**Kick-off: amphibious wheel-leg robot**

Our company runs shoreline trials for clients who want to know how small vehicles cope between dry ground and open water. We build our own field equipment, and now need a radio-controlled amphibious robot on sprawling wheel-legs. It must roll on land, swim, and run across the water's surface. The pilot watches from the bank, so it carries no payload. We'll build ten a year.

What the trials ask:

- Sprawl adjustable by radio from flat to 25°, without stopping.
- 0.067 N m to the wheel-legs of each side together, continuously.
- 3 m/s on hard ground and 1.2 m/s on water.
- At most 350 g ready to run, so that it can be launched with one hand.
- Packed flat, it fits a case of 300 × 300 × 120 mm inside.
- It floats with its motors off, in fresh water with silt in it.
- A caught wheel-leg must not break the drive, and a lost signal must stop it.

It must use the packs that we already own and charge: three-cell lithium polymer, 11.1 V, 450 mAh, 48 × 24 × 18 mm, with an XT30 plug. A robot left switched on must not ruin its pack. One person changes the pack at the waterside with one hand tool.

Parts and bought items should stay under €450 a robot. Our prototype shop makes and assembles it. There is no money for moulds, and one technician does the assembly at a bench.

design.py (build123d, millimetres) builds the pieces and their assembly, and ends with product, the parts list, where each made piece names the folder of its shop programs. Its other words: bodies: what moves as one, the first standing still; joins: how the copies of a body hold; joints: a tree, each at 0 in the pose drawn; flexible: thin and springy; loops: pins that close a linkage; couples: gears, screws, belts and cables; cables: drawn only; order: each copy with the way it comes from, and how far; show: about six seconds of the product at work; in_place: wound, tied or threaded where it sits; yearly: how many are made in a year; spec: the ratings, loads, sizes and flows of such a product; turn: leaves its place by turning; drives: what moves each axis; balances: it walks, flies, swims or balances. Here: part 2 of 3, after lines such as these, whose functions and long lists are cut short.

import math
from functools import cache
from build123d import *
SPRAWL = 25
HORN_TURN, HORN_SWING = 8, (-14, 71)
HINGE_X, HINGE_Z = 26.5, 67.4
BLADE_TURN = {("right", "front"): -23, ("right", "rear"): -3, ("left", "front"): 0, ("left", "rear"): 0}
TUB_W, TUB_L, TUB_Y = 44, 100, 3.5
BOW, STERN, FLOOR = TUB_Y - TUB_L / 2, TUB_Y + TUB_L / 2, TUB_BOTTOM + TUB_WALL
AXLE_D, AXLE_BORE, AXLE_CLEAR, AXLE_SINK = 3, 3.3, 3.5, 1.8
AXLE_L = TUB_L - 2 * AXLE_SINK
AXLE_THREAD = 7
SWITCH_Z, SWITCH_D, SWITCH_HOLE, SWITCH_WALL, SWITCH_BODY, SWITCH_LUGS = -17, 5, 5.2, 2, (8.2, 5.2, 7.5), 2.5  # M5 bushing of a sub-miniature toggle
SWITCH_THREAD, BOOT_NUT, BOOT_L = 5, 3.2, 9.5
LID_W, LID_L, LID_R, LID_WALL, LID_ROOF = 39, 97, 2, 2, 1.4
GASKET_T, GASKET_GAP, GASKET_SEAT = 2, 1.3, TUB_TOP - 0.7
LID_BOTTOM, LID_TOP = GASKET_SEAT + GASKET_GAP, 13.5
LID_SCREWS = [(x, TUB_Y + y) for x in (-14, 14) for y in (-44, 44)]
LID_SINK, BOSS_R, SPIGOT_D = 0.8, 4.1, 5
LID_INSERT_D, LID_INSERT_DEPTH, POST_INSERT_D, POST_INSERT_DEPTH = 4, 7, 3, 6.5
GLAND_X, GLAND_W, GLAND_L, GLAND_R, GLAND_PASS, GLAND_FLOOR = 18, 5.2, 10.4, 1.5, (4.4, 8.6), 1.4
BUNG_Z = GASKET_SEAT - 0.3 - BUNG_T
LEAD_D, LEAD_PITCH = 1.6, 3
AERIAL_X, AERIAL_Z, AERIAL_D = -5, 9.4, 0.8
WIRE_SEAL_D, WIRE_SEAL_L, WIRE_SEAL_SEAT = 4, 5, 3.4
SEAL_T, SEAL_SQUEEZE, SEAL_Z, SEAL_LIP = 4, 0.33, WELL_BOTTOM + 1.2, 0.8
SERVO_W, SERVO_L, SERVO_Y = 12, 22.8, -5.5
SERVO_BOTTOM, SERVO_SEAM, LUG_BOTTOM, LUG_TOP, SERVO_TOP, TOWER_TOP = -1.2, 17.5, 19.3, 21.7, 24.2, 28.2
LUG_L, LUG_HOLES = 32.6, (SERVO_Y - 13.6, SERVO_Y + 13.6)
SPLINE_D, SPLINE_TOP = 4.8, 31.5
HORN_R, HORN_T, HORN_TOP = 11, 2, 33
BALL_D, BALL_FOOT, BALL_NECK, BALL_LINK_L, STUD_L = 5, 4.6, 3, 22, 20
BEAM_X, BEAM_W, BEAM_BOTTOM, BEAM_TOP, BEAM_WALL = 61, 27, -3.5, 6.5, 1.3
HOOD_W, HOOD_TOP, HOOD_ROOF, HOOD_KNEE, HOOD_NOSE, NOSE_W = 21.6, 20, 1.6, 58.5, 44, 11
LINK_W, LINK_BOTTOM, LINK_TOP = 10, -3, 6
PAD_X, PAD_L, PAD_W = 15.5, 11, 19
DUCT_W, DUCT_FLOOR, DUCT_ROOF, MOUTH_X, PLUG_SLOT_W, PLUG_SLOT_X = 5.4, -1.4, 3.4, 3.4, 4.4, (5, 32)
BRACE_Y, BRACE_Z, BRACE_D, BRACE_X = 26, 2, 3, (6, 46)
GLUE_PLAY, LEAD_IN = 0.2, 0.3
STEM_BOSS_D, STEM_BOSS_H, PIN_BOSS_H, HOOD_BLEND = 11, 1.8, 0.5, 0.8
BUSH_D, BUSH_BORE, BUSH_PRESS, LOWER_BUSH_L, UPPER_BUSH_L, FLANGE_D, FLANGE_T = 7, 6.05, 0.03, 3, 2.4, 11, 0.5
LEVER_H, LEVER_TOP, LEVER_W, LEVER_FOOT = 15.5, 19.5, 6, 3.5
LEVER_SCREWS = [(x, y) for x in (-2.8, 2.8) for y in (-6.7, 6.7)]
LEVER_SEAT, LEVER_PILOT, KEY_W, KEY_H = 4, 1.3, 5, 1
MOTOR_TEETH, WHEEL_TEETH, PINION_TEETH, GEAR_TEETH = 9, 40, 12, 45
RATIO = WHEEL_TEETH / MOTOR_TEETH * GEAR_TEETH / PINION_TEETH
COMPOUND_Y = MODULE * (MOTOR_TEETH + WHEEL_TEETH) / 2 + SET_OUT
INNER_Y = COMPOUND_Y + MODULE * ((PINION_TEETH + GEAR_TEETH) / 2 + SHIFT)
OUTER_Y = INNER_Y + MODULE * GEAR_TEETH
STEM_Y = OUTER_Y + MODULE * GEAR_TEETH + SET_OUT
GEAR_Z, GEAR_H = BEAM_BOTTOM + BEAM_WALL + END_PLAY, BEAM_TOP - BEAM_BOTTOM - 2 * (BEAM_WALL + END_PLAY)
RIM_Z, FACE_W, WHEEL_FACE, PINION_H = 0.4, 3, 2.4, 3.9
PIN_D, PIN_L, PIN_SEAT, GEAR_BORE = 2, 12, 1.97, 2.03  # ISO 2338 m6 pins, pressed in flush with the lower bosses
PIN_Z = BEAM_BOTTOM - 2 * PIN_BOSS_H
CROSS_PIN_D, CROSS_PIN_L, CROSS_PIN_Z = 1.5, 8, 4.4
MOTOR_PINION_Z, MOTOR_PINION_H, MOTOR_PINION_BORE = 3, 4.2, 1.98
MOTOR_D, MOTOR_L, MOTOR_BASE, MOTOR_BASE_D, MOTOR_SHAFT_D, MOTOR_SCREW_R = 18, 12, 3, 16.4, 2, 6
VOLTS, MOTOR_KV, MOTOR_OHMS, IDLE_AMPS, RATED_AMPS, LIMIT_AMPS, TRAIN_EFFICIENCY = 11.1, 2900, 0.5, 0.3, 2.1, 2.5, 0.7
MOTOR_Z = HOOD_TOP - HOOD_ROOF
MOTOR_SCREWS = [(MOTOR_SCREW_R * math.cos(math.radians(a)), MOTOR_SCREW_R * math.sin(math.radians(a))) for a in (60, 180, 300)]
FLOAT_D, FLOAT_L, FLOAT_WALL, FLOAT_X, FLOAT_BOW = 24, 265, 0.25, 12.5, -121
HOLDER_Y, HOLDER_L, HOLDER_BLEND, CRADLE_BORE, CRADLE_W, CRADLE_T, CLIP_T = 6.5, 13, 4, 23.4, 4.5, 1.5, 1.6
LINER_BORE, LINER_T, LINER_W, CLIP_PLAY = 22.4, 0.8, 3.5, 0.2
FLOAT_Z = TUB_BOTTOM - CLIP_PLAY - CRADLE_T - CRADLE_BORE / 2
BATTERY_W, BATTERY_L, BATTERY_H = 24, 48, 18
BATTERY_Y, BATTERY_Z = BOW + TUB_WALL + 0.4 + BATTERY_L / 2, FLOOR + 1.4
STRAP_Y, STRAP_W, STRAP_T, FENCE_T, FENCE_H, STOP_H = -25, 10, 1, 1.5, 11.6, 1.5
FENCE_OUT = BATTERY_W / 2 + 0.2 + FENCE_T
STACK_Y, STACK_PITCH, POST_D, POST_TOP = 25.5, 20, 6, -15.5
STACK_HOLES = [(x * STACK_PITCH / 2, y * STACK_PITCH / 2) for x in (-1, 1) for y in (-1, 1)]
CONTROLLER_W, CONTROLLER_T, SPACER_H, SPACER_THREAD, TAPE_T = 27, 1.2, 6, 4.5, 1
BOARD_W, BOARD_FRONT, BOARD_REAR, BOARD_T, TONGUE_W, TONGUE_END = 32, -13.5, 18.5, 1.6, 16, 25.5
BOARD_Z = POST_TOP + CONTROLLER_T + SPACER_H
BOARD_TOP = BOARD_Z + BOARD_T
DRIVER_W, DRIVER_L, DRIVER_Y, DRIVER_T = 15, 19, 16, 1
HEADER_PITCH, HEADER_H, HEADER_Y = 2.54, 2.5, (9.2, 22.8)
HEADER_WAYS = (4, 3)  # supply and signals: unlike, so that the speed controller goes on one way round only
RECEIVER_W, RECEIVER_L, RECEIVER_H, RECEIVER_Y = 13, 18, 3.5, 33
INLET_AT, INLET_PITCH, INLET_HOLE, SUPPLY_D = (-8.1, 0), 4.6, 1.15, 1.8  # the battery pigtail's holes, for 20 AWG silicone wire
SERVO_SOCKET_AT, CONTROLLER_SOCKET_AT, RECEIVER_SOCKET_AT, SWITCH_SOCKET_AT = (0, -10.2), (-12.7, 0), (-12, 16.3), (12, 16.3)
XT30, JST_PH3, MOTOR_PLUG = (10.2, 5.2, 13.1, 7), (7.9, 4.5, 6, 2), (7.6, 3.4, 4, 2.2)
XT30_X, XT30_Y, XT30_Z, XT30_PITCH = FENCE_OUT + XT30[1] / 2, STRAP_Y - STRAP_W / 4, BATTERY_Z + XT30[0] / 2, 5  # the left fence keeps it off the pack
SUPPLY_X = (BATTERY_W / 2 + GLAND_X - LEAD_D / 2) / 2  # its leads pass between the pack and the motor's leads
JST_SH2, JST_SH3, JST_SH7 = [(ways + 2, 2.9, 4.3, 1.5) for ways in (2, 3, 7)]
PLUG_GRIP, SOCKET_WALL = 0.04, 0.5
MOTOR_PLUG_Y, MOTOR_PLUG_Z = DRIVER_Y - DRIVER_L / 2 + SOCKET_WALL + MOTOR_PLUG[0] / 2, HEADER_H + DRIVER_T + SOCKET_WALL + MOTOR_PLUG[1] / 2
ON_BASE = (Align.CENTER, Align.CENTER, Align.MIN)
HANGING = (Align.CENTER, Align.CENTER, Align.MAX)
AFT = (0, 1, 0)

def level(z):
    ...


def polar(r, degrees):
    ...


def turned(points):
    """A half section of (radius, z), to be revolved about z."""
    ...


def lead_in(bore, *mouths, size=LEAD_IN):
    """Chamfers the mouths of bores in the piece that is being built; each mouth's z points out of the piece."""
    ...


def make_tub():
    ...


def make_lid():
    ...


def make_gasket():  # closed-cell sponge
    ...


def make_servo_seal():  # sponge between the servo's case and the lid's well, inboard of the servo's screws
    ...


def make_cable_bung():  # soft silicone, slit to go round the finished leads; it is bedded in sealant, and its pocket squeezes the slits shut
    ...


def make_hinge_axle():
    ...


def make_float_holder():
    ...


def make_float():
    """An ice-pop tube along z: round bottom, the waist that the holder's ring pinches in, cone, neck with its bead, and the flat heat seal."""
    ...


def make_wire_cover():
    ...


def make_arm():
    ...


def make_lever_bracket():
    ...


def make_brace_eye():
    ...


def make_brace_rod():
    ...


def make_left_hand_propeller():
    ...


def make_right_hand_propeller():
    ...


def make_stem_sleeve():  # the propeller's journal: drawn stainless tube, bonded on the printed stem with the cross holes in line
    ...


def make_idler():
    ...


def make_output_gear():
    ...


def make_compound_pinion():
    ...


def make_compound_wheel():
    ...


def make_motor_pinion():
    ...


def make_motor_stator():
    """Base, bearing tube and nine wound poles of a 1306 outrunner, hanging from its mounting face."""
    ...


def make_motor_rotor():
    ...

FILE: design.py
def make_servo_case():
    with BuildPart() as case:
        with BuildSketch(level(SERVO_BOTTOM)):
            with Locations((0, SERVO_Y)):
                RectangleRounded(SERVO_W, SERVO_L, 0.8)
        extrude(amount=SERVO_TOP - SERVO_BOTTOM)
        with BuildSketch(level(LUG_BOTTOM)):
            with Locations((0, SERVO_Y)):
                RectangleRounded(SERVO_W, LUG_L, 1)
            with Locations(*[(0, y) for y in LUG_HOLES]):
                Circle(1.1, mode=Mode.SUBTRACT)
        extrude(amount=LUG_TOP - LUG_BOTTOM)
        with Locations((0, 0, SERVO_TOP)):
            Cylinder(SERVO_W / 2 - 0.3, TOWER_TOP - SERVO_TOP, align=ON_BASE)
        fillet(case.edges().group_by(Axis.Z)[-1], 0.6)
        with Locations((0, -SERVO_W / 2 + 0.3, SERVO_TOP)):
            Cylinder(2.7, TOWER_TOP - SERVO_TOP - 1, align=ON_BASE)
        with Locations((0, 0, TOWER_TOP)):
            Cylinder(SPLINE_D / 2 + 0.03, 6, align=HANGING, mode=Mode.SUBTRACT)
    return case.part


def spline():
    """The servo's 20-tooth output spline."""
    with BuildSketch() as section:
        Polygon(*[polar(SPLINE_D / 2 - 0.25 * (k % 2), 9 * k) for k in range(40)], align=None)
    return section.sketch


def make_servo_output():
    with BuildPart() as output:
        with Locations((0, 0, TOWER_TOP + 0.4)):
            Cylinder(SPLINE_D / 2, 6.35, align=HANGING)
        with BuildSketch(level(SPLINE_TOP)):
            add(spline())
        extrude(amount=TOWER_TOP + 0.4 - SPLINE_TOP)
        with Locations((0, 0, SPLINE_TOP)):
            Cylinder(1, 5, align=HANGING, mode=Mode.SUBTRACT)
    return output.part


def make_servo_horn():
    with BuildPart() as horn:
        with BuildSketch(level(HORN_TOP)):
            Polygon((-HORN_R, -2.4), (0, -3.6), (HORN_R, -2.4), (HORN_R, 2.4), (0, 3.6), (-HORN_R, 2.4), align=None)
            with GridLocations(2 * HORN_R, 0, 2, 1):
                Circle(2.4)
                Circle(1.05, mode=Mode.SUBTRACT)
            with Locations(*[(end * x, 0) for x in (5.4, 7.4) for end in (-1, 1)]):
                Circle(0.5, mode=Mode.SUBTRACT)
        extrude(amount=-HORN_T)
        with Locations((0, 0, HORN_TOP)):
            Cylinder(3.9, HORN_TOP - TOWER_TOP - 0.6, align=HANGING)
            CounterBoreHole(1.1, 2.3, 0.7)
        with BuildSketch(level(SPLINE_TOP)):
            add(spline())
        extrude(amount=-5, mode=Mode.SUBTRACT)
    return horn.part


def make_link_ball():
    with BuildPart() as ball:
        Sphere(BALL_D / 2)
        revolve(turned([(0, BALL_NECK), (1.35, BALL_NECK), (1.35, -2.5), (2.3, 0.6 - BALL_FOOT), (2.3, -BALL_FOOT), (0, -BALL_FOOT)]), Axis.Z)
        Hole(1.025)
    return ball.part


def make_ball_link():
    """The eye lies about the ball's centre, and the shank runs along x."""
    with BuildPart() as link:
        Cylinder(4, 2)
        fillet(link.edges().filter_by(GeomType.CIRCLE), 0.6)
        with BuildSketch(Plane.YZ.offset(2.7)):
            Ellipse(2.6, 0.85)
        with BuildSketch(Plane.YZ.offset(11)):
            Ellipse(2.3, 2.25)
        loft()
        with Locations(Location((11, 0, 0), (0, 90, 0))):
            Cylinder(2.4, 5, align=ON_BASE)
        with BuildSketch(Plane.YZ.offset(16)):
            RegularPolygon(2.3, 6)
        extrude(amount=BALL_LINK_L - 16)
        Sphere(BALL_D / 2 + 0.03, mode=Mode.SUBTRACT)
        with Locations(Location((BALL_LINK_L, 0, 0), (0, 90, 0))):
            Cylinder(0.8, 10, align=HANGING, mode=Mode.SUBTRACT)  # the stud forms its own thread, which locks it
    return link.part


def make_battery():
    with BuildPart() as pack:
        Box(BATTERY_W, BATTERY_L, BATTERY_H, align=ON_BASE)
        fillet(pack.edges(), 1.5)
    return pack.part


def make_battery_strap():
    """It goes round the pack, its fences and the plugged XT30."""
    beside, bottom, top = FENCE_OUT + XT30[1], BATTERY_Z - FLOOR, BATTERY_Z + BATTERY_H - FLOOR
    with BuildPart() as strap:
        with BuildSketch(Plane.XZ):
            inside = Polygon((-FENCE_OUT, bottom), (beside, bottom), (beside, bottom + XT30[0]), (FENCE_OUT, top), (-FENCE_OUT, top), align=None)
            offset(amount=STRAP_T)
            add(inside, mode=Mode.SUBTRACT)
        extrude(amount=STRAP_W / 2, both=True)
    return strap.part


def make_power_board():
    with BuildPart() as board:
        with BuildSketch() as outline:
            with Locations((0, BOARD_FRONT)):
                Rectangle(BOARD_W, BOARD_REAR - BOARD_FRONT, align=(Align.CENTER, Align.MIN))
                Rectangle(TONGUE_W, TONGUE_END - BOARD_FRONT, align=(Align.CENTER, Align.MIN))
            fillet(outline.vertices(), 1)
            with Locations(*STACK_HOLES):
                Circle(1.1, mode=Mode.SUBTRACT)
            with Locations(INLET_AT):
                with GridLocations(0, INLET_PITCH, 1, 2):
                    Circle(INLET_HOLE / 2, mode=Mode.SUBTRACT)
        extrude(amount=BOARD_T)
    return board.part


def make_flight_controller():
    """Board with processor, gyroscope and a side socket."""
    with BuildPart() as unit:
        with BuildSketch():
            RectangleRounded(CONTROLLER_W, CONTROLLER_W, 2)
            with Locations(*STACK_HOLES):
                Circle(1.1, mode=Mode.SUBTRACT)
        extrude(amount=CONTROLLER_T)
        with Locations((2, 4, CONTROLLER_T)):
            Box(7, 7, 0.9, align=ON_BASE)
        with Locations((0, -5, CONTROLLER_T)):
            Box(4, 4, 0.9, align=ON_BASE)
        with Locations((3 - CONTROLLER_W / 2, 0, CONTROLLER_T)):
            Box(6, *JST_SH7[:2], align=ON_BASE)
    return unit.part


def make_speed_controller():
    """Board on two pin headers, with its transistors, and a keyed motor socket to each side. It is built where it stands on the power board."""
    length, width, depth, _ = MOTOR_PLUG
    top = HEADER_H + DRIVER_T
    with BuildPart() as unit:
        for ways, y in zip(HEADER_WAYS, HEADER_Y):
            with Locations((0, y)):
                Box(ways * HEADER_PITCH, HEADER_PITCH, HEADER_H, align=ON_BASE)
        with Locations((0, DRIVER_Y, HEADER_H)):
            Box(DRIVER_W, DRIVER_L, DRIVER_T, align=ON_BASE)
        with Locations((0, DRIVER_Y + DRIVER_L / 4, top)):
            with GridLocations(4.4, 4, 3, 2):
                Box(3.2, 3.2, 1, align=ON_BASE)
        with Locations((0, MOTOR_PLUG_Y, MOTOR_PLUG_Z)):
            with GridLocations(DRIVER_W - depth - 1, 0, 2, 1):
                Box(depth + 1, length + 2 * SOCKET_WALL, width + 2 * SOCKET_WALL)
            with GridLocations(DRIVER_W - depth, 0, 2, 1):
                Box(depth, length, width, mode=Mode.SUBTRACT)
                with Locations((0, 0, width / 2)):
                    Box(depth, 1, 0.6, align=HANGING)
    return unit.part


def make_power_switch():
    """The body lies under z = 0, which is the wall's inner face."""
    with BuildPart() as switch:
        Box(*SWITCH_BODY, align=HANGING)
        with Locations((0, 0, -SWITCH_BODY[2])):
            with GridLocations(HEADER_PITCH, 0, 2, 1):
                Box(0.5, 1.5, SWITCH_LUGS, align=HANGING)
        Cylinder(SWITCH_D / 2, SWITCH_THREAD, align=ON_BASE)
        Cylinder(1.2, SWITCH_WALL + BOOT_L - 1, align=ON_BASE)
    return switch.part


def make_switch_boot():
    """A silicone cap with a nut moulded into its foot, which seals against the wall."""
    with BuildPart() as boot:
        with BuildSketch():
            RegularPolygon(4, 6, major_radius=False)
        extrude(amount=BOOT_NUT + 0.6)
        Cone(3.6, 2, BOOT_L, align=ON_BASE)
        fillet(boot.edges().group_by(Axis.Z)[-1], 1.2)
        Cylinder(SWITCH_D / 2, BOOT_NUT, align=ON_BASE, mode=Mode.SUBTRACT)
        Cylinder(1.2, BOOT_L - 1, align=ON_BASE, mode=Mode.SUBTRACT)
    return boot.part


def make_receiver():
    with BuildPart() as unit:
        Box(RECEIVER_W, RECEIVER_L, RECEIVER_H, align=HANGING)
        fillet(unit.edges().filter_by(Axis.Y), 1)
    return unit.part


def pad(width, length):
    with BuildPart() as tape:
        Box(width, length, TAPE_T, align=ON_BASE)
    return tape.part


def socket(size):
    """A keyed socket that opens toward +z."""
    length, width, height, _ = size
    with BuildPart() as housing:
        Box(length, width, height, align=ON_BASE)
        with Locations((0, 0, height)):
            Box(length - 1.2, width - 1.2, 0.6 * height, align=HANGING, mode=Mode.SUBTRACT)
            with Locations((0, width / 2 - 0.3)):
                Box(1, 0.6, 0.6 * height, align=HANGING, mode=Mode.SUBTRACT)
    return housing.part


def plug(size):
    """The plug of that socket, as seated in it."""
    length, width, height, grip = size
    with BuildPart() as housing:
        with Locations((0, 0, height)):
            Box(length, width, grip, align=ON_BASE)
            Box(length - 1.2 + PLUG_GRIP, width - 1.2 + PLUG_GRIP, 0.6 * height, align=HANGING)
            with Locations((0, width / 2 - 0.3)):
                Box(0.9, 0.6, 0.6 * height, align=HANGING)
    return housing.part


def make_motor_plug():
    length, width, depth, grip = MOTOR_PLUG
    with BuildPart() as housing:
        Box(length + PLUG_GRIP, width + PLUG_GRIP, depth, align=HANGING)
        with Locations((0, width / 2, 0)):  # keyway
            Box(1.1, 1.3, depth, align=HANGING, mode=Mode.SUBTRACT)
        Box(length + 0.4, width + 0.6, grip, align=ON_BASE)
    return housing.part


# ---------------------------------------------------------------- standard parts


def screw(d, length, head_d, head_h, crown, drive):
    """crown: the radius on the head's edge; drive: a hexagon socket's width, or 0 for a cross recess."""
    with BuildPart() as part:
        Cylinder(head_d / 2, head_h, align=ON_BASE)
        fillet(part.edges().group_by(Axis.Z)[-1], crown)
        Cylinder(d / 2, length, align=HANGING)
        chamfer(part.edges().group_by(Axis.Z)[0], 0.12 * d)
        with BuildSketch(level(head_h)):
            if drive:
                RegularPolygon(drive / 2, 6, major_radius=False)
            else:
                Rectangle(d, 0.25 * d)
                Rectangle(0.25 * d, d)
        extrude(amount=-0.6 * head_h, mode=Mode.SUBTRACT)
    return part.part


def cap_screw(length):
    return screw(2, length, 3.8, 2, 0.2, 1.5)


def pan_screw(length):
    return screw(2, length, 4, 1.6, 0.85, 0)


def wafer_screw(length):
    return screw(2, length, 4, 0.8, 0.4, 0)


def nut(collar):
    with BuildPart() as part:
        with BuildSketch():
            RegularPolygon(2, 6, major_radius=False)
        extrude(amount=1.6)
        if collar:
            Cylinder(1.9, 2.2, align=ON_BASE)
            chamfer(part.edges().group_by(Axis.Z)[-1], 0.3)
        Hole(1)
    return part.part


def sleeve(outside, bore, length):
    with BuildPart() as part:
        Cylinder(outside / 2, length, align=HANGING)
        Hole(bore / 2)
    return part.part


def bush(length, flange):
    """It hangs from the end that goes in first."""
    with BuildPart() as part:
        Cylinder((BUSH_D + BUSH_PRESS) / 2, length, align=HANGING)
        chamfer(part.edges().group_by(Axis.Z)[-1], 0.15)
        if flange:
            with Locations((0, 0, -length)):
                Cylinder(FLANGE_D / 2, FLANGE_T, align=ON_BASE)
        Hole(BUSH_BORE / 2)
        lead_in(BUSH_BORE, Location((0, 0, -length), (180, 0, 0)), size=LEAD_IN if flange else 0.2)
    return part.part


def standoff():
    with BuildPart() as part:
        with BuildSketch():
            RegularPolygon(2, 6, major_radius=False)
        extrude(amount=SPACER_H)
        Cylinder(1, SPACER_THREAD, align=HANGING)
        with Locations((0, 0, SPACER_H)):
            Cylinder(1, SPACER_THREAD, align=HANGING, mode=Mode.SUBTRACT)
    return part.part


def dowel(d, length, align=ON_BASE):
    with BuildPart() as part:
        Cylinder(d / 2, length, align=align)
        chamfer(part.edges().filter_by(GeomType.CIRCLE), 0.1 * d)
    return part.part


def spring_pin(d, length):
    """A slotted pin as it sits; free, it is 0.2 larger."""
    with BuildPart() as part:
        Cylinder(d / 2 + 0.02, length, align=ON_BASE)
        chamfer(part.edges().filter_by(GeomType.CIRCLE), 0.1 * d)
        Hole(0.3 * d)
        Box(d, 0.1 * d, 2 * length, align=(Align.MIN, Align.CENTER, Align.CENTER), mode=Mode.SUBTRACT)
    return part.part


# ---------------------------------------------------------------- places

SIDES, ENDS = ("right", "left"), ("front", "rear")
TRAINS = [(side, end) for side in SIDES for end in ENDS]
OUT = {"right": -1, "left": 1}
HULL = Pos(0, 0, HINGE_Z)
HALF_TURN = {"right": Rot(0, 0, 180), "left": Rot(0, 0, 0)}
ARM = {side: HULL * HALF_TURN[side] * Pos(HINGE_X, 0, 0) * Rot(0, SPRAWL, 0) for side in SIDES}
HORN = HULL * Rot(0, 0, HORN_TURN)
HORN_BALL = {side: HORN * HALF_TURN[side] * Pos(HORN_R, 0, HORN_TOP + BALL_FOOT) for side in SIDES}
LEVER = {side: ARM[side] * Pos(PAD_X, 0, LINK_TOP) for side in SIDES}

LEVER_BALL = {side: LEVER[side] * Pos(0, -LEVER_W / 2 - BALL_FOOT, LEVER_H) * Rot(90, 0, 0) for side in SIDES}
MOTOR = {side: ARM[side] * Pos(BEAM_X, 0, MOTOR_Z) for side in SIDES}
STACK = HULL * Pos(0, STACK_Y, 0)
BATTERY_SOCKET = HULL * Plane((XT30_X, XT30_Y, XT30_Z), x_dir=(0, 0, 1), z_dir=AFT).location
SERVO_SOCKET = STACK * Pos(*SERVO_SOCKET_AT, BOARD_TOP)
CONTROLLER_SOCKET = STACK * Pos(*CONTROLLER_SOCKET_AT, BOARD_TOP) * Rot(0, 0, 90)
RECEIVER_SOCKET = STACK * Pos(*RECEIVER_SOCKET_AT, BOARD_TOP)
SWITCH_SOCKET = STACK * Pos(*SWITCH_SOCKET_AT, BOARD_TOP)
SWITCH = HULL * Pos(0, STERN - SWITCH_WALL, SWITCH_Z) * Rot(-90, 0, 0)
RECEIVER_Z = LID_TOP - LID_ROOF - TAPE_T


def spot(place, x=0, y=0, z=0):
    return list((place * Pos(x, y, z)).position)


def way(place, x=0, y=0, z=0):
    return list((place * Pos(x, y, z)).position - place.position)


def along(side, end):
    """Which way that end of the beam lies on the arm's own y."""
    return OUT[side] * (-1 if end == "front" else 1)


def meshed(turn, count, toward, mate):
    """How a gear with `mate` teeth stands when it lies in the direction `toward` from one that stands at `turn`."""
    return toward + 180 - (0.5 - (toward - turn) * count / 360) * 360 / mate


def train(side, end):
    """The places of one propeller's gears, with their teeth in mesh."""
    sign, output = along(side, end), BLADE_TURN[side, end]
    outer = meshed(output, GEAR_TEETH, -90 * sign, GEAR_TEETH)
    inner = meshed(outer, GEAR_TEETH, -90 * sign, GEAR_TEETH)
    pinion = meshed(inner, GEAR_TEETH, -90 * sign, PINION_TEETH)
    wheel = meshed(0, MOTOR_TEETH, 90 * sign, WHEEL_TEETH)
    rows = {"output": (STEM_Y, output), "outer": (OUTER_Y, outer), "inner": (INNER_Y, inner), "pinion": (COMPOUND_Y, pinion), "wheel": (COMPOUND_Y, wheel)}
    return {name: ARM[side] * Pos(BEAM_X, sign * y, GEAR_Z) * Rot(0, 0, turn) for name, (y, turn) in rows.items()}


GEARS = {key: train(*key) for key in TRAINS}


def link_place(ball, other):
    """A ball link on that ball, pointing at the other one, its eye as square to the bolt as it can be."""
    toward, bolt = (other.position - ball.position).normalized(), Vector(*way(ball, z=1))
    return Plane(ball.position, x_dir=toward, z_dir=bolt - toward * bolt.dot(toward)).location


UPPER_LINK = {side: link_place(HORN_BALL[side], LEVER_BALL[side]) for side in SIDES}
LOWER_LINK = {side: link_place(LEVER_BALL[side], HORN_BALL[side]) for side in SIDES}
ROD_L = (HORN_BALL["left"].position - LEVER_BALL["left"].position).length

if __name__ == "__main__":
    tub, lid, gasket, bung, axle, arm = make_tub(), make_lid(), make_gasket(), make_cable_bung(), make_hinge_axle(), make_arm()
    cover, bracket, eye, brace, tube = make_wire_cover(), make_lever_bracket(), make_brace_eye(), make_brace_rod(), make_float()
    left_hand, right_hand = make_left_hand_propeller(), make_right_hand_propeller()
    idler, output_gear, compound_pinion, compound_wheel = make_idler(), make_output_gear(), make_compound_pinion(), make_compound_wheel()
    motor_pinion, stem_sleeve, stator, rotor = make_motor_pinion(), make_stem_sleeve(), make_motor_stator(), make_motor_rotor()
    upper_bush, lower_bush, liner = bush(UPPER_BUSH_L, True), bush(LOWER_BUSH_L, False), sleeve(LINER_BORE + 2 * LINER_T, LINER_BORE, LINER_W)
    ball, ball_link, motor_plug = make_link_ball(), make_ball_link(), make_motor_plug()
    gear_pin, cross_pin, stud = dowel(PIN_D, PIN_L), spring_pin(CROSS_PIN_D, CROSS_PIN_L), dowel(2, STUD_L, HANGING)
    lid_screw, motor_screw, bracket_screw = screw(3, 12, 5.7, 1.65, 1.35, 2), screw(2, 4, 3.5, 1.3, 0.8, 1.3), screw(1.6, 8, 3.2, 1.3, 0.7, 0)
    hinge_screw, lever_bolt, long_pan, short_pan, horn_screw, horn_bolt = cap_screw(6), cap_screw(16), pan_screw(12), pan_screw(5), wafer_screw(5), wafer_screw(12)
    lock_nut, plain_nut, lid_insert, post_insert, spacer = nut(True), nut(False), sleeve(LID_INSERT_D, 3, 4), sleeve(POST_INSERT_D, 2, 4), standoff()

    assembly = Compound(children=[
        HULL * tub,  # Tub-1
        HULL * lid,  # Lid-1
        HULL * Pos(0, 0, GASKET_SEAT + (GASKET_GAP - GASKET_T) / 2) * gasket,  # Gasket-1
        *[HULL * HALF_TURN[s] * Pos(GLAND_X, 0, BUNG_Z) * bung for s in SIDES],  # Cable bung
        HULL * Pos(0, SERVO_Y, SEAL_Z) * make_servo_seal(),  # Servo seal-1
        HULL * Pos(AERIAL_X, TUB_Y + LID_L / 2 - LID_WALL, AERIAL_Z) * Rot(-90, 0, 0) * sleeve(WIRE_SEAL_D, AERIAL_D, WIRE_SEAL_L),  # Aerial seal-1
        *[HULL * Pos(x, y, GASKET_SEAT) * lid_insert for x, y in LID_SCREWS],  # Lid insert
        *[HULL * Pos(x, y, LID_TOP - LID_SINK) * lid_screw for x, y in LID_SCREWS],  # Lid screw
        *[HULL * Pos(OUT[s] * HINGE_X, BOW + AXLE_SINK, 0) * Rot(-90, 0, 0) * axle for s in SIDES],  # Hinge axle
        *[HULL * Pos(OUT[s] * HINGE_X, TUB_Y + e * AXLE_L / 2, 0) * Rot(-90 * e, 0, 0) * hinge_screw for s in SIDES for e in (-1, 1)],  # Hinge screw
        HULL * Pos(0, HOLDER_Y, 0) * make_float_holder(),  # Float holder-1
        *[HULL * Pos(OUT[s] * FLOAT_X, HOLDER_Y + LINER_W / 2, FLOAT_Z) * Rot(-90, 0, 0) * liner for s in SIDES],  # Float liner
        *[HULL * Pos(OUT[s] * FLOAT_X, FLOAT_BOW, FLOAT_Z) * Rot(-90, 0, 0) * Rot(0, 0, -30) * tube for s in SIDES],  # Float
        HULL * make_servo_case(),  # Servo case-1
        HORN * make_servo_output(),  # Servo output-1
        HORN * make_servo_horn(),  # Servo horn-1
        HORN * Pos(0, 0, HORN_TOP - 0.7) * horn_screw,  # Horn screw-1
        *[HULL * Pos(0, y, LID_TOP - LID_ROOF) * Rot(180, 0, 0) * long_pan for y in LUG_HOLES],  # Servo screw
        *[HULL * Pos(0, y, LUG_TOP) * plain_nut for y in LUG_HOLES],  # Servo nut
        *[place[s] * ball for s in SIDES for place in (HORN_BALL, LEVER_BALL)],  # Link ball
        *[place[s] * ball_link for s in SIDES for place in (UPPER_LINK, LOWER_LINK)],  # Ball link
        *[UPPER_LINK[s] * Pos((ROD_L + STUD_L) / 2, 0, 0) * Rot(0, 90, 0) * stud for s in SIDES],  # Rod stud
        *[HORN_BALL[s] * Pos(0, 0, BALL_NECK) * horn_bolt for s in SIDES],  # Horn bolt
        *[LEVER_BALL[s] * Pos(0, 0, BALL_NECK) * lever_bolt for s in SIDES],  # Lever bolt
        *[place[s] * Pos(0, 0, -BALL_FOOT - grip) * Rot(180, 0, 0) * lock_nut for s in SIDES for place, grip in ((HORN_BALL, HORN_T), (LEVER_BALL, LEVER_W))],  # Lock nut
        *[ARM[s] * arm for s in SIDES],  # Arm
        *[ARM[s] * cover for s in SIDES],  # Wire cover
        *[LEVER[s] * bracket for s in SIDES],  # Lever bracket
        *[LEVER[s] * Pos(x, y, LEVER_SEAT) * bracket_screw for s in SIDES for x, y in LEVER_SCREWS],  # Bracket screw
        *[ARM[s] * Pos(0, along(s, e) * BRACE_Y, 0) * eye for s, e in TRAINS],  # Brace eye
        *[ARM[s] * Pos(BRACE_X[0], along(s, e) * BRACE_Y, BRACE_Z) * Rot(0, 90, 0) * brace for s, e in TRAINS],  # Brace rod
        *[MOTOR[s] * stator for s in SIDES],  # Motor stator
        *[MOTOR[s] * rotor for s in SIDES],  # Motor rotor
        *[MOTOR[s] * Pos(x, y, HOOD_ROOF) * motor_screw for s in SIDES for x, y in MOTOR_SCREWS],  # Motor screw
        *[ARM[s] * Pos(BEAM_X, 0, GEAR_Z + MOTOR_PINION_Z) * motor_pinion for s in SIDES],  # Motor pinion
        *[GEARS[t]["pinion"] * compound_pinion for t in TRAINS],  # Compound pinion
        *[GEARS[t]["wheel"] * Pos(0, 0, PINION_H) * compound_wheel for t in TRAINS],  # Compound wheel
        *[GEARS[t][row] * idler for t in TRAINS for row in ("inner", "outer")],  # Idler
        *[GEARS[t]["output"] * output_gear for t in TRAINS],  # Output gear
        *[GEARS[t]["output"] * Pos(0, 0, BEAM_TOP - GEAR_Z) * upper_bush for t in TRAINS],  # Upper bush
        *[GEARS[t]["output"] * Pos(0, 0, BEAM_BOTTOM - STEM_BOSS_H + LOWER_BUSH_L - GEAR_Z) * lower_bush for t in TRAINS],  # Lower bush
        *[GEARS[t]["output"] * Pos(0, 0, -GEAR_Z) * stem_sleeve for t in TRAINS],  # Stem sleeve
        *[GEARS[t][row] * Pos(0, 0, PIN_Z - GEAR_Z) * gear_pin for t in TRAINS for row in ("pinion", "inner", "outer")],  # Gear pin
        *[GEARS[t]["output"] * Pos(-CROSS_PIN_L / 2, 0, CROSS_PIN_Z) * Rot(0, 90, 0) * cross_pin for t in TRAINS],  # Cross pin
        *[GEARS["right", e]["output"] * Pos(0, 0, -GEAR_Z) * left_hand for e in ENDS],  # Left-hand propeller
        *[GEARS["left", e]["output"] * Pos(0, 0, -GEAR_Z) * right_hand for e in ENDS],  # Right-hand propeller
        HULL * Pos(0, BATTERY_Y, BATTERY_Z) * make_battery(),  # Battery-1
        HULL * Pos(0, STRAP_Y, FLOOR) * make_battery_strap(),  # Battery strap-1
        SWITCH * make_power_switch(),  # Power switch-1
        SWITCH * Pos(0, 0, SWITCH_WALL) * make_switch_boot(),  # Switch boot-1
        STACK * Pos(0, 0, BOARD_TOP) * make_speed_controller(),  # Speed controller-1
        *[STACK * Pos(0, MOTOR_PLUG_Y, BOARD_TOP + MOTOR_PLUG_Z) * HALF_TURN[s] * Plane.YZ.offset(DRIVER_W / 2).location * motor_plug for s in SIDES],  # Motor plug
        *[STACK * Pos(x, y, POST_TOP) * post_insert for x, y in STACK_HOLES],  # Post insert
        STACK * Pos(0, 0, POST_TOP) * make_flight_controller(),  # Flight controller-1
        *[STACK * Pos(x, y, POST_TOP + CONTROLLER_T) * spacer for x, y in STACK_HOLES],  # Spacer
        STACK * Pos(0, 0, BOARD_Z) * make_power_board(),  # Power board-1
        *[STACK * Pos(x, y, BOARD_TOP) * short_pan for x, y in STACK_HOLES],  # Stack screw
        BATTERY_SOCKET * socket(XT30),  # Battery socket-1
        BATTERY_SOCKET * plug(XT30),  # Battery plug-1
        SERVO_SOCKET * socket(JST_PH3),  # Servo socket-1
        SERVO_SOCKET * plug(JST_PH3),  # Servo plug-1
        CONTROLLER_SOCKET * socket(JST_SH7),  # Controller socket-1
        CONTROLLER_SOCKET * plug(JST_SH7),  # Controller plug-1
        RECEIVER_SOCKET * socket(JST_SH3),  # Receiver socket-1
        RECEIVER_SOCKET * plug(JST_SH3),  # Receiver plug-1
        SWITCH_SOCKET * socket(JST_SH2),  # Switch socket-1
        SWITCH_SOCKET * plug(JST_SH2),  # Switch plug-1
        HULL * Pos(0, RECEIVER_Y, RECEIVER_Z) * pad(RECEIVER_W - 2, RECEIVER_L),  # Receiver tape-1
        HULL * Pos(0, RECEIVER_Y, RECEIVER_Z) * make_receiver(),  # Receiver-1
    ])

# ---------------------------------------------------------------- product


def copies(piece, first, count=1):
    return [f"{piece}-{first + k}" for k in range(count)]


def made(folder, material, finish):
    return {"folder": folder, "material": material, "finish": finish}


def bought(name, finish, grams, **more):
    return {"bought": name, "finish": finish, "grams": grams, **more}


def thread(male, start, stop, d=2, pitch=0.4):
    return {"male": male, "d": d, "pitch": pitch, "from": list(start), "to": list(stop)}


def put(*names, way_in=(0, 0, 1), travel=40, **more):
    return {"put": list(names), "from": list(way_in), "travel": travel, **more}


def gear_steps(side, end, n):
    """One propeller's bushes are pressed in; its gears go in through the beam's windows and slide along it into mesh."""
    arm, sign = ARM[side], along(side, end)
    out = way(arm, x=30)
    return [
        {"put": [f"Upper bush-{n}"], "path": [way(arm, z=-UPPER_BUSH_L), way(arm, y=-4 * sign), out]},
        put(f"Lower bush-{n}", way_in=way(arm, z=-1), travel=8),
        {"put": [f"Idler-{2 * n}"], "path": [way(arm, y=3 * sign), out]},
        {"put": [f"Output gear-{n}"], "path": [way(arm, y=-12 * sign), out], "aside": {f"Idler-{2 * n}": way(arm, y=-14 * sign)}},
        {"put": [f"Idler-{2 * n - 1}"], "path": [way(arm, y=-3 * sign), out]},
        {"group": f"{side} {end} compound gear", "steps": [put(f"Compound pinion-{n}"), put(f"Compound wheel-{n}", way_in=way(arm, z=1), travel=10)]},
        {"put": [f"@{side} {end} compound gear"], "path": [way(arm, y=-1.5 * sign), out]},
        put(*copies("Gear pin", 3 * n - 2, 3), way_in=way(arm, z=-1), travel=15),
    ]


def arm_steps(side, k):
    arm, hand = ARM[side], "Left-hand" if side == "right" else "Right-hand"
    up, down, out, inward = way(arm, z=1), way(arm, z=-1), way(arm, x=1), way(arm, x=-1)
    steps = [put(f"Arm-{k}"), *[step for j, end in enumerate(ENDS) for step in gear_steps(side, end, 2 * k - 1 + j)],
             # The pinion is pressed on flush at the bench, with the shaft backed up, and rolls in between the wheels with its motor
             {"group": f"{side} motor", "steps": [put(f"Motor stator-{k}", f"Motor rotor-{k}"), put(f"Motor pinion-{k}", way_in=down, travel=15)]},
             put(f"@{side} motor", way_in=out, travel=30), put(*copies("Motor screw", 3 * k - 2, 3), way_in=up, travel=10)]
    for j, end in enumerate(ENDS):
        n = 2 * k - 1 + j
        steps += [{"group": f"{side} {end} propeller", "steps": [put(f"{hand} propeller-{j + 1}"), put(f"Stem sleeve-{n}", way_in=up, travel=15)]},
                  put(f"@{side} {end} propeller", way_in=down, travel=20), put(f"Cross pin-{n}", way_in=way(GEARS[side, end]["output"], x=1), travel=25)]
    return steps + [put(*copies("Brace rod", 2 * k - 1, 2), way_in=inward, travel=15), put(*copies("Brace eye", 2 * k - 1, 2), way_in=inward, travel=15),
                    put(f"Wire cover-{k}", way_in=way(arm, -1, 0, 1), travel=8), put(f"Lever bracket-{k}", way_in=up, travel=10),
                    put(*copies("Bracket screw", 4 * k - 3, 4), way_in=up, travel=25)]


def rod_steps(side, k):
    upper, lower = 2 * k - 1, 2 * k
    return [
        {"group": f"{side} push rod", "steps": [put(f"Rod stud-{k}"), put(f"Ball link-{upper}", f"Link ball-{upper}", way_in=way(UPPER_LINK[side], x=-1), travel=12),
                                                put(f"Ball link-{lower}", f"Link ball-{lower}", way_in=way(LOWER_LINK[side], x=-1), travel=12)]},
        put(f"@{side} push rod", way_in=(0, -OUT[side], 1), travel=20),
        put(f"Horn bolt-{k}", travel=15), put(f"Lock nut-{upper}", path=[[0, 0, -3.1], way(HORN_BALL[side], x=8)]),
        put(f"Lever bolt-{k}", way_in=way(LEVER_BALL[side], z=1), travel=20), put(f"Lock nut-{lower}", way_in=way(LEVER_BALL[side], z=-1), travel=6),
    ]


def hinge(name, on, place, axis=(0, 0, 1), **more):
    return {"name": name, "type": "hinge", "on": on, "moves": name, "at": spot(place), "axis": way(place, *axis), **more}


def wire(d, colour, *points):
    return {"d": d, "finish": f"{colour} rubber", "through": list(points)}


def hull_point(x, y, z, heading):
    return ["frame", spot(HULL, x, y, z), list(heading)]


def motor_lead(side, k):
    """From the speed controller in a slack loop along the tub's side, up through the gland, out of the lid's notch, over the hinge and along the link's duct."""
    s, arm, body = OUT[side], ARM[side], f"{side} arm"
    y, bend, plug_z = s * k * (LEAD_D + 0.1), 3 * LEAD_D, BOARD_TOP + MOTOR_PLUG_Z
    plug_y, gland_y, low = STACK_Y + MOTOR_PLUG_Y - 2 * k, k * LEAD_PITCH, FLOOR + 4 + k * (LEAD_D + 0.2)
    return wire(LEAD_D, "black",
                hull_point(s * (DRIVER_W / 2 + MOTOR_PLUG[3]), plug_y, plug_z, (s, 0, 0)),
                hull_point(s * (GLAND_X - bend), plug_y, plug_z, (s, 0, 0)),
                hull_point(s * GLAND_X, plug_y, plug_z - bend, (0, 0, -1)),
                hull_point(s * GLAND_X, plug_y, low + bend, (0, 0, -1)),
                hull_point(s * GLAND_X, plug_y - bend, low, (0, -1, 0)),
                hull_point(s * GLAND_X, gland_y + bend, low, (0, -1, 0)),
                hull_point(s * GLAND_X, gland_y, low + bend, (0, 0, 1)),
                hull_point(s * GLAND_X, gland_y, GASKET_SEAT, (0, 0, 1)),
                hull_point(s * (GLAND_X + bend), gland_y, GASKET_SEAT + bend, (s, 0, 0)),
                [body, spot(arm, MOUTH_X + 2.4, y, LINK_TOP), way(arm, 0.45, 0, -1)],
                [body, spot(arm, PAD_X - 2, y, 1), way(arm, x=1)],
                [body, spot(arm, HOOD_NOSE - 2, y, 1), way(arm, x=1)],
                [body, spot(arm, HOOD_NOSE + 3.5, y, 6.5), way(arm, z=1)],
                [body, spot(arm, HOOD_NOSE + 3.5, y, MOTOR_Z - 7), way(arm, z=1)],
                [body, spot(arm, BEAM_X - MOTOR_BASE_D / 2 + 0.1, y, MOTOR_Z - MOTOR_BASE / 2), way(arm, x=1)])


def battery_lead(k, colour):
    """From the pack's rear end round its corner to its plug."""
    rear, x, z, cup = BATTERY_Y + BATTERY_L / 2, 7.5 + 0.5 * k, BATTERY_Z + BATTERY_H - 2.7 + k, XT30_Z + k * XT30_PITCH / 2
    across = Vector(SUPPLY_X - x, 0, cup - z)
    return wire(SUPPLY_D, colour, hull_point(x, rear, z, AFT), hull_point((x + SUPPLY_X) / 2, rear + across.length / 2, (z + cup) / 2, across.normalized()),
                hull_point(SUPPLY_X, rear, cup, (0, -1, 0)), hull_point(XT30_X, XT30_Y + XT30[2] + XT30[3], cup, (0, -1, 0)))


def pigtail(k, colour):
    """From the power board along the pack's side, and back in a loop to the XT30 socket, which it lets out of the tub."""
    bend, x, y, cup = 3 * SUPPLY_D, SUPPLY_X + k * (SUPPLY_D / 2 + 0.1), STACK_Y + INLET_AT[1] + k * INLET_PITCH / 2, XT30_Z + k * XT30_PITCH / 2
    run = BOARD_TOP + bend
    return wire(SUPPLY_D, colour,
                hull_point(INLET_AT[0], y, BOARD_TOP, (0, 0, 1)),
                hull_point(INLET_AT[0] + bend, y, run, (1, 0, 0)),
                hull_point(x - bend, y, run, (1, 0, 0)),
                hull_point(x, y - bend, run, (0, -1, 0)),
                hull_point(x, XT30_Y, run, (0, -1, 0)),
                hull_point((x + XT30_X) / 2, XT30_Y - (run - cup) / 2, (run + cup) / 2, Vector(XT30_X - x, 0, cup - run).normalized()),
                hull_point(XT30_X, XT30_Y, cup, AFT))


def ribbon(d, colours, *stops):
    """A lead of several cores. Each stop is a point of its way and the step from one core to the next there."""
    return [wire(d, colour, *[[body, list(Vector(at) + Vector(step) * (k - (len(colours) - 1) / 2)), heading] for (body, at, heading), step in stops]) for k, colour in enumerate(colours)]


def plug_stop(place, size, pitch):
    return ["frame", spot(place, z=size[2] + size[3]), way(place, z=-1)], way(place, x=pitch)


ABREAST, IN_FILE, STACKED = (0.8, 0, 0), (0, 0.8, 0), (0, 0, 1.1)
BOARD_SIDE, SMALL_PLUG_TOP, RECEIVER_FRONT = BOARD_W / 2 + 1.5, BOARD_TOP + JST_SH2[2] + JST_SH2[3], RECEIVER_Y - RECEIVER_L / 2
controller_lead = ribbon(0.6, ("orange", "black", "yellow", "white", "blue", "red", "green"),
                         *[(hull_point(x, STACK_Y, z, heading), (0, 1, 0)) for x, z, heading in (
                             (-CONTROLLER_W / 2, POST_TOP + 2.6, (-1, 0, 0)), (-BOARD_SIDE, POST_TOP + 6.6, (0, 0, 1)), (-BOARD_SIDE, SMALL_PLUG_TOP, (0, 0, 1)),
                             ((CONTROLLER_SOCKET_AT[0] - BOARD_SIDE) / 2, SMALL_PLUG_TOP + 2.4, (1, 0, 0)))], plug_stop(CONTROLLER_SOCKET, JST_SH7, 1))
SWITCH_TAIL, EAR_Y = STERN - SWITCH_WALL - SWITCH_BODY[2] - SWITCH_LUGS, STACK_Y + SWITCH_SOCKET_AT[1]
switch_lead = ribbon(0.6, ("red", "red"),
                     (hull_point(0, SWITCH_TAIL, SWITCH_Z, (0, -1, 0)), (HEADER_PITCH, 0, 0)), (hull_point(4, SWITCH_TAIL - 2.6, SWITCH_Z - 1.2, (1, 0, 0)), (0, 0.8, 0)),
                     (hull_point(BOARD_SIDE - 4, EAR_Y, SWITCH_Z - 1.2, (1, 0, 0)), IN_FILE), (hull_point(BOARD_SIDE, EAR_Y, SWITCH_Z + 2.8, (0, 0, 1)), IN_FILE),
                     (hull_point(BOARD_SIDE, EAR_Y, SMALL_PLUG_TOP, (0, 0, 1)), IN_FILE), (hull_point((SWITCH_SOCKET_AT[0] + BOARD_SIDE) / 2, EAR_Y, SMALL_PLUG_TOP + 2.8, (-1, 0, 0)), IN_FILE),
                     plug_stop(SWITCH_SOCKET, JST_SH2, -1))
# To open the hull, the two upper ball links are snapped off over their bolts' heads and the four lid screws undone; horn and motor leads stay as they are.
# The lid's two leads each lie in a loop, so that it is laid aside with its plugs in.
# With the strap open, the XT30 is drawn out on its pigtail and parted by hand above the tub.
receiver_lead = ribbon(0.6, ("green", "red", "black"),
                       (hull_point(4.5, RECEIVER_FRONT, RECEIVER_Z - 2, (0, -1, 0)), ABREAST), (hull_point(4.5, RECEIVER_FRONT - 2, RECEIVER_Z - 2, (0, -1, 0)), ABREAST),
                       (hull_point(4.5, RECEIVER_FRONT - 4.2, RECEIVER_Z - 4.2, (0, 0, -1)), ABREAST), (hull_point(4.5, RECEIVER_FRONT - 2, 4.7, (0, 1, 0)), ABREAST),
                       *[(hull_point(x, STACK_Y + y, z, heading), STACKED) for x, y, z, heading in (
                           (4.5, 13, 4, (0, 1, 0)), (1.5, 16, 4, (-1, 0, 0)), (-1.5, 13, 4, (0, -1, 0)), (-1.5, 5, 4, (0, -1, 0)), (-4, 2.5, 3.5, (-1, 0, 0)), (-6.5, 5, 3, (0, 1, 0)))],
                       (hull_point(RECEIVER_SOCKET_AT[0], EAR_Y - 3, SMALL_PLUG_TOP + 3, (0, 1, 0)), ABREAST), plug_stop(RECEIVER_SOCKET, JST_SH3, 1))
SERVO_REAR, SERVO_SIDE, SERVO_LEAD_Z = SERVO_Y + SERVO_L / 2, SERVO_W / 2 + 2, SERVO_BOTTOM + 2
SERVO_PLUG_Y, SERVO_PLUG_TOP = STACK_Y + SERVO_SOCKET_AT[1], BOARD_TOP + JST_PH3[2] + JST_PH3[3]
servo_lead = ribbon(0.9, ("orange", "red", "brown"),
                    (hull_point(0, SERVO_REAR, SERVO_LEAD_Z, (0, 1, 0)), (1, 0, 0)),
                    *[(hull_point(x, y, SERVO_LEAD_Z, heading), STACKED) for x, y, heading in (
                        (SERVO_SIDE / 2, SERVO_REAR + 4, (1, 0, 0)), (SERVO_SIDE, SERVO_REAR, (0, -1, 0)), (SERVO_SIDE, SERVO_Y - SERVO_L / 2, (0, -1, 0)),
                        (0, SERVO_Y - SERVO_L / 2 - SERVO_SIDE, (-1, 0, 0)), (-SERVO_SIDE, SERVO_Y - SERVO_L / 2, (0, 1, 0)), (-SERVO_SIDE, SERVO_PLUG_Y + 3, (0, 1, 0)))],
                    (hull_point(-3.5, SERVO_PLUG_Y + 7.5, SERVO_PLUG_TOP + 1.5, (1, 0, 0.3)), (0, 1.1, 0)),
                    (hull_point(0, SERVO_PLUG_Y + 3, SERVO_PLUG_TOP + 3, (0, -1, 0)), (1.5, 0, 0)), plug_stop(SERVO_SOCKET, JST_PH3, 2))


def propeller_torque(amps):
    """What one side's two propellers get together, in N m."""
    return round(60 / (2 * math.pi * MOTOR_KV) * (amps - IDLE_AMPS) * RATIO * TRAIN_EFFICIENCY, 3)


PROPELLER_RPM = round(MOTOR_KV * (VOLTS - RATED_AMPS * MOTOR_OHMS) / RATIO, -2)  # under the rated load

bodies, joints, couples, joins, loops, drives = {"frame": ["Tub-1"]}, [], [], [], [], []
bodies["horn"] = ["Servo output-1", "Servo horn-1", "Horn screw-1", "Link ball-1", "Link ball-3", "Horn bolt-1", "Horn bolt-2", "Lock nut-1", "Lock nut-3"]
joints.append(hinge("horn", "frame", HULL * Pos(0, 0, TOWER_TOP), range=HORN_SWING))
drives.append({"joint": "horn", "by": ["Servo case-1", "Servo output-1"], "rated": 0.15, "peak": 0.31, "speed": 375})  # peak: stalled; rated: half of that

for k, side in enumerate(SIDES, 1):
    limb, motor, hand = f"{side} arm", f"{side} motor", "Left-hand" if side == "right" else "Right-hand"
    bodies[limb] = [f"Arm-{k}", f"Wire cover-{k}", f"Lever bracket-{k}", f"Motor stator-{k}", f"Link ball-{2 * k}", f"Lever bolt-{k}", f"Lock nut-{2 * k}",
                    *copies("Bracket screw", 4 * k - 3, 4), *copies("Brace eye", 2 * k - 1, 2), *copies("Brace rod", 2 * k - 1, 2),
                    *copies("Motor screw", 3 * k - 2, 3), *copies("Gear pin", 6 * k - 5, 6), *copies("Upper bush", 2 * k - 1, 2), *copies("Lower bush", 2 * k - 1, 2)]
    bodies[f"{side} rod"] = [f"Rod stud-{k}", *copies("Ball link", 2 * k - 1, 2)]
    bodies[motor] = [f"Motor rotor-{k}", f"Motor pinion-{k}"]
    # As set, the rods give 0 to 26 degrees of sprawl; unscrewed by four turns they give 0 to 30, which hinges and blades clear
    joints += [hinge(limb, "frame", ARM[side], (0, 1, 0), range=[-SPRAWL, 1]),
               {"name": f"{side} rod", "type": "ball", "on": "horn", "moves": f"{side} rod", "at": spot(HORN_BALL[side]), "axis": way(UPPER_LINK[side], z=1), "range": {"tilt": [-35, 35], "lean": [-35, 35], "turn": [-110, 110]}},
               hinge(motor, limb, MOTOR[side])]
    loops.append({"type": "ball", "between": [f"{side} rod", limb], "at": spot(LEVER_BALL[side]), "axis": way(LEVER_BALL[side], z=1)})
    # The cover is bedded in silicone and peels off; braces and stem sleeves are set in epoxy. The gear pins are pressed in without glue, and push out to change a gear.
    # Each gear's bore is packed with waterproof PTFE grease before its pin goes in: on land no water reaches it.
    joins += [[f"Wire cover-{k}", f"Arm-{k}", "glue"], [f"Motor pinion-{k}", f"Motor rotor-{k}", "press"], [f"Motor plug-{k}", "Speed controller-1", "press"],
              [f"Float liner-{k}", "Float holder-1", "glue"], [f"Float-{k}", f"Float liner-{k}", "press"], [f"Cable bung-{k}", "Tub-1", "press"],
              *[[piece, f"Arm-{k}", "press"] for piece in copies("Gear pin", 6 * k - 5, 6) + copies("Upper bush", 2 * k - 1, 2) + copies("Lower bush", 2 * k - 1, 2)]]
    for j, end in enumerate(ENDS):
        n, name, gears = 2 * k - 1 + j, f"{side} {end}", GEARS[side, end]
        bodies[f"{name} compound"] = [f"Compound pinion-{n}", f"Compound wheel-{n}"]
        bodies[f"{name} inner idler"], bodies[f"{name} outer idler"] = [f"Idler-{2 * n - 1}"], [f"Idler-{2 * n}"]
        bodies[f"{name} propeller"] = [f"{hand} propeller-{j + 1}", f"Output gear-{n}", f"Cross pin-{n}", f"Stem sleeve-{n}"]
        joints += [hinge(f"{name} {body}", limb, gears[row]) for body, row in (("compound", "pinion"), ("inner idler", "inner"), ("outer idler", "outer"), ("propeller", "output"))]
        joins += [[f"Compound wheel-{n}", f"Compound pinion-{n}", "press"], [f"Cross pin-{n}", f"Output gear-{n}", "press"], [f"Stem sleeve-{n}", f"{hand} propeller-{j + 1}", "glue"],
                  [f"Brace rod-{n}", f"Arm-{k}", "glue"], [f"Brace eye-{n}", f"Brace rod-{n}", "glue"]]
        for driver, follower, pair, ratio in (
                (motor, f"{name} compound", (f"Motor pinion-{k}", f"Compound wheel-{n}"), -MOTOR_TEETH / WHEEL_TEETH),
                (f"{name} compound", f"{name} inner idler", (f"Compound pinion-{n}", f"Idler-{2 * n - 1}"), -PINION_TEETH / GEAR_TEETH),
                (f"{name} inner idler", f"{name} outer idler", (f"Idler-{2 * n - 1}", f"Idler-{2 * n}"), -1),
                (f"{name} outer idler", f"{name} propeller", (f"Idler-{2 * n}", f"Output gear-{n}"), -1))[::-1 if end == "front" else 1]:
            if end == "front":
                couples.append({"follows": driver, "drive": follower, "ratio": 1 / ratio, "between": list(pair)})
            else:
                couples.append({"follows": follower, "drive": driver, "ratio": ratio, "between": list(pair[::-1])})
    drives.append({"joint": f"{side} front propeller", "by": [f"Motor stator-{k}", f"Motor rotor-{k}"], "rated": propeller_torque(RATED_AMPS), "peak": propeller_torque(LIMIT_AMPS), "speed": PROPELLER_RPM * 6})

SERVO = "micro servo HD-1810MG, metal gears, 4.8 to 6 V, 0.31 N m, 145 degrees"
BRUSHLESS = f"brushless outrunner motor 1306, {MOTOR_KV} rpm/V, {MOTOR_OHMS} ohm, {VOLTS} V 4 A, 0.004 N m at 30000 rpm and 0.006 N m at {RATED_AMPS} A, plain 2 mm shaft"
PLUGS = ("Battery", "Servo", "Controller", "Receiver", "Switch")
BALL_LINK = "ball link M2 with 5 mm brass stand-off ball"

product = {
    "name": "Amphibious sprawling robot",
    "yearly": 10,
    "pieces": {
        "Tub": made("tub", "PLA", "black plastic"),  # its pores are sealed with black epoxy paint
        "Lid": made("lid", "PLA", "#9c2430 paint"),  # the same epoxy paint in red, outside and in the servo's opening down to its seal
        "Gasket": made("gasket", "foam", "black rubber"),
        "Servo seal": made("servo_seal", "foam", "black rubber"),
        "Cable bung": made("cable_bung", "silicone", "black rubber"),
        "Hinge axle": {**made("hinge_axle", "aluminium 6061-T6", "aluminium"), "threads": [thread(False, (0, 0, 0), (0, 0, AXLE_THREAD)), thread(False, (0, 0, AXLE_L), (0, 0, AXLE_L - AXLE_THREAD))]},
        "Float holder": {**made("float_holder", "PA12", "#9c2430 plastic"), "flexible": True},
        "Arm": made("arm", "PA12", "#2b2e36 plastic"),
        "Wire cover": made("wire_cover", "PA12", "#b4c4e0 plastic"),
        "Lever bracket": made("lever_bracket", "PA12", "#2b2e36 plastic"),
        "Brace eye": made("brace_eye", "PA12", "#8890b4 plastic"),
        "Left-hand propeller": made("left_hand_propeller", "PA12", "#7d8598 plastic"),
        "Right-hand propeller": made("right_hand_propeller", "PA12", "#7d8598 plastic"),
        "Motor pinion": made("motor_pinion", "brass C360", "brass"),
        "Compound pinion": made("compound_pinion", "brass C360", "brass"),
        "Compound wheel": made("compound_wheel", "acetal (POM)", "#e8e4d8 plastic"),
        "Idler": made("idler", "acetal (POM)", "#e8e4d8 plastic"),
        "Output gear": made("output_gear", "acetal (POM)", "#e8e4d8 plastic"),
        "Stem sleeve": made("stem_sleeve", "stainless steel 304", "stainless steel"),
        "Power board": made("power_board", "FR4", "green plastic"),
        "Brace rod": bought("pultruded carbon rod 3 x 40", "#3c3e44 plastic", 0.4, material="carbon fibre"),
        "Upper bush": bought(f"self-lubricating polymer flange bush 6 x 7 x {UPPER_BUSH_L}, flange 11 x 0.5, PV 0.4 MPa m/s", "#26282c plastic", 0.08, material="PA6"),
        "Lower bush": bought(f"self-lubricating polymer sleeve bush 6 x 7 x {LOWER_BUSH_L}, PV 0.4 MPa m/s", "#26282c plastic", 0.05, material="PA6"),
        # A float is wetted and pushed through its ring, and swells again before and behind it
        "Float": bought("ice-pop tube 24 x 265, blown up to 0.2 bar and heat-sealed", "#e8707c plastic", 4, material="LDPE"),
        "Float liner": bought(f"flat EPDM rubber band {LINER_BORE} x {LINER_T} x {LINER_W}", "black rubber", 0.2, material="rubber EPDM"),
        "Servo case": bought(SERVO, "black plastic", 15),
        "Servo output": bought(SERVO, "brass", 1, threads=[thread(False, (0, 0, SPLINE_TOP), (0, 0, SPLINE_TOP - 5))]),
        "Servo horn": bought("two-armed servo horn, 20-tooth spline", "#e4e4e8 plastic", 0.4, material="PA6"),
        "Ball link": bought(BALL_LINK, "black plastic", 0.4, material="PA6"),
        "Link ball": bought(BALL_LINK, "brass", 0.6, material="brass"),
        "Motor stator": bought(BRUSHLESS, "#8c2028 paint", 6, threads=[thread(False, (x, y, 0), (x, y, -MOTOR_BASE)) for x, y in MOTOR_SCREWS]),
        "Motor rotor": bought(BRUSHLESS, "stainless steel", 5),
        "Battery": bought(f"lithium polymer battery 3S 11.1 V 450 mAh 45C, {BATTERY_L} x {BATTERY_W} x {BATTERY_H}", "#3a56a0 plastic", 42),
        "Battery strap": bought("hook-and-loop battery strap 10 mm", "black fabric", 0.6, material="fabric"),
        "Speed controller": bought(f"dual brushless speed controller 2 x 10 A, 2S to 4S, with phase-current limit set to {LIMIT_AMPS} A, stall and low-voltage cut-off", "#20242c plastic", 5),
        "Flight controller": bought("flight controller 20 x 20 with gyroscope, 5 V 0.2 A", "#1c3c80 plastic", 5),
        "Receiver": bought("radio receiver 2.4 GHz with fail-safe, 5 V 0.05 A", "#30343c plastic", 4),
        "Power switch": bought("sub-miniature toggle switch, on-off, gold contacts, M5 bushing", "stainless steel", 1.6, threads=[thread(True, (0, 0, 0), (0, 0, SWITCH_THREAD), SWITCH_D, 0.5)]),
        "Switch boot": bought("silicone sealing boot with M5 nut, IP68", "black rubber", 0.6, material="silicone", threads=[thread(False, (0, 0, 0), (0, 0, BOOT_NUT), SWITCH_D, 0.5)]),
        "Receiver tape": bought("double-sided foam tape 1 x 11 x 18", "grey foam", 0.1, material="foam"),
        "Battery socket": bought("XT30U-M cable socket, 15 A", "yellow plastic", 1, material="PA6"),
        "Battery plug": bought("XT30U-F plug, 15 A", "yellow plastic", 1, material="PA6"),
        "Servo socket": bought("JST PH 3-way socket, 2 A", "white plastic", 0.2, material="PA6"),
        "Servo plug": bought("JST PH 3-way plug, 2 A", "white plastic", 0.1, material="PA6"),
        "Controller socket": bought("JST SH 7-way socket, 1 A", "white plastic", 0.1, material="PA6"),
        "Controller plug": bought("JST SH 7-way plug, 1 A", "white plastic", 0.1, material="PA6"),
        "Receiver socket": bought("JST SH 3-way socket, 1 A", "white plastic", 0.1, material="PA6"),
        "Receiver plug": bought("JST SH 3-way plug, 1 A", "white plastic", 0.1, material="PA6"),
        "Switch socket": bought("JST SH 2-way socket, 1 A", "white plastic", 0.1, material="PA6"),
        "Switch plug": bought("JST SH 2-way plug, 1 A", "white plastic", 0.1, material="PA6"),
        "Motor plug": bought("keyed 3-way motor plug, 2 mm pitch, 5 A", "white plastic", 0.2, material="PA6"),
        "Aerial seal": bought("silicone single-wire seal for a 3.4 mm cavity", "blue rubber", 0.1, material="silicone"),
        "Cross pin": bought(f"stainless slotted spring pin ISO 8752 {CROSS_PIN_D}x{CROSS_PIN_L}", "stainless steel", 0.07, material="stainless steel 304"),
        "Spacer": bought(f"nylon hexagon standoff M2 x {SPACER_H}, male and female", "white plastic", 0.1, material="PA6",
                         threads=[thread(True, (0, 0, 0), (0, 0, -SPACER_THREAD)), thread(False, (0, 0, SPACER_H), (0, 0, SPACER_H - SPACER_THREAD))]),
        # Hinge, motor, horn and stack screws and the servo's nuts are set with a weak thread locker that suits plastics.
        "Motor screw": bought("stainless button head socket screw M2x4", "blackened steel", 0.15, material="stainless steel 304", threads=[thread(True, (0, 0, 0), (0, 0, -4))]),
        "Horn screw": bought("stainless wafer head screw M2x5", "stainless steel", 0.15, material="stainless steel 304", threads=[thread(True, (0, 0, 0), (0, 0, -5))]),
        "Horn bolt": bought("stainless wafer head screw M2x12", "stainless steel", 0.3, material="stainless steel 304", threads=[thread(True, (0, 0, 0), (0, 0, -12))]),
        "Bracket screw": bought("stainless pan head screw for plastics 1.6x8", "stainless steel", 0.15, material="stainless steel 304", threads=[thread(True, (0, 0, 0), (0, 0, -8), 1.6, -0.6)]),
        "Rod stud": bought(f"stainless push-rod stud M2x{STUD_L}", "stainless steel", 0.4, material="stainless steel 304", threads=[thread(True, (0, 0, 0), (0, 0, -STUD_L), pitch=-0.4)]),
        **{name: {"bought": size, "material": "stainless steel 304", "finish": finish} for name, size, finish in (
            ("Lid screw", "ISO7380 M3x12", "blackened steel"), ("Hinge screw", "ISO4762 M2x6", "blackened steel"), ("Lever bolt", "ISO4762 M2x16", "blackened steel"),
            ("Servo screw", "ISO7045 M2x12", "stainless steel"),
            ("Stack screw", "ISO7045 M2x5", "stainless steel"), ("Servo nut", "ISO4032 M2", "stainless steel"),
            ("Lock nut", "ISO10511 M2", "stainless steel"),
            ("Gear pin", f"ISO2338 {PIN_D}x{PIN_L}", "stainless steel"))},
        "Lid insert": {"bought": "INSERT M3x4"},
        "Post insert": {"bought": "INSERT M2x4"},
    },
    "bodies": bodies,
    "joins": [
        *joins,
        *[[insert, "Tub-1", "press"] for insert in copies("Lid insert", 1, 4) + copies("Post insert", 1, 4)],  # knurled, and melted in with an iron
        *[[f"{name} socket-1", "Power board-1", "solder"] for name in PLUGS[1:]],
        # These plugs and the motors' are held by their contacts and ribs, and pull out by hand
        *[[f"{name} plug-1", f"{name} socket-1", "press"] for name in PLUGS],
        ["Speed controller-1", "Power board-1", "solder"],
        ["Receiver tape-1", "Lid-1", "glue"], ["Receiver-1", "Receiver tape-1", "glue"],
        ["Servo seal-1", "Lid-1", "snap"],  # the sponge is pushed past the well's lips and swells behind them
        ["Aerial seal-1", "Lid-1", "press"], ["Float holder-1", "Tub-1", "snap"],
        *[["Battery strap-1", piece, "tie"] for piece in ("Battery-1", "Battery socket-1")],  # closed by hook and loop, and opened to take the pack out for charging
    ],
    "joints": joints,
    "loops": loops,
    "couples": couples,
    "drives": drives,
    "balances": True,
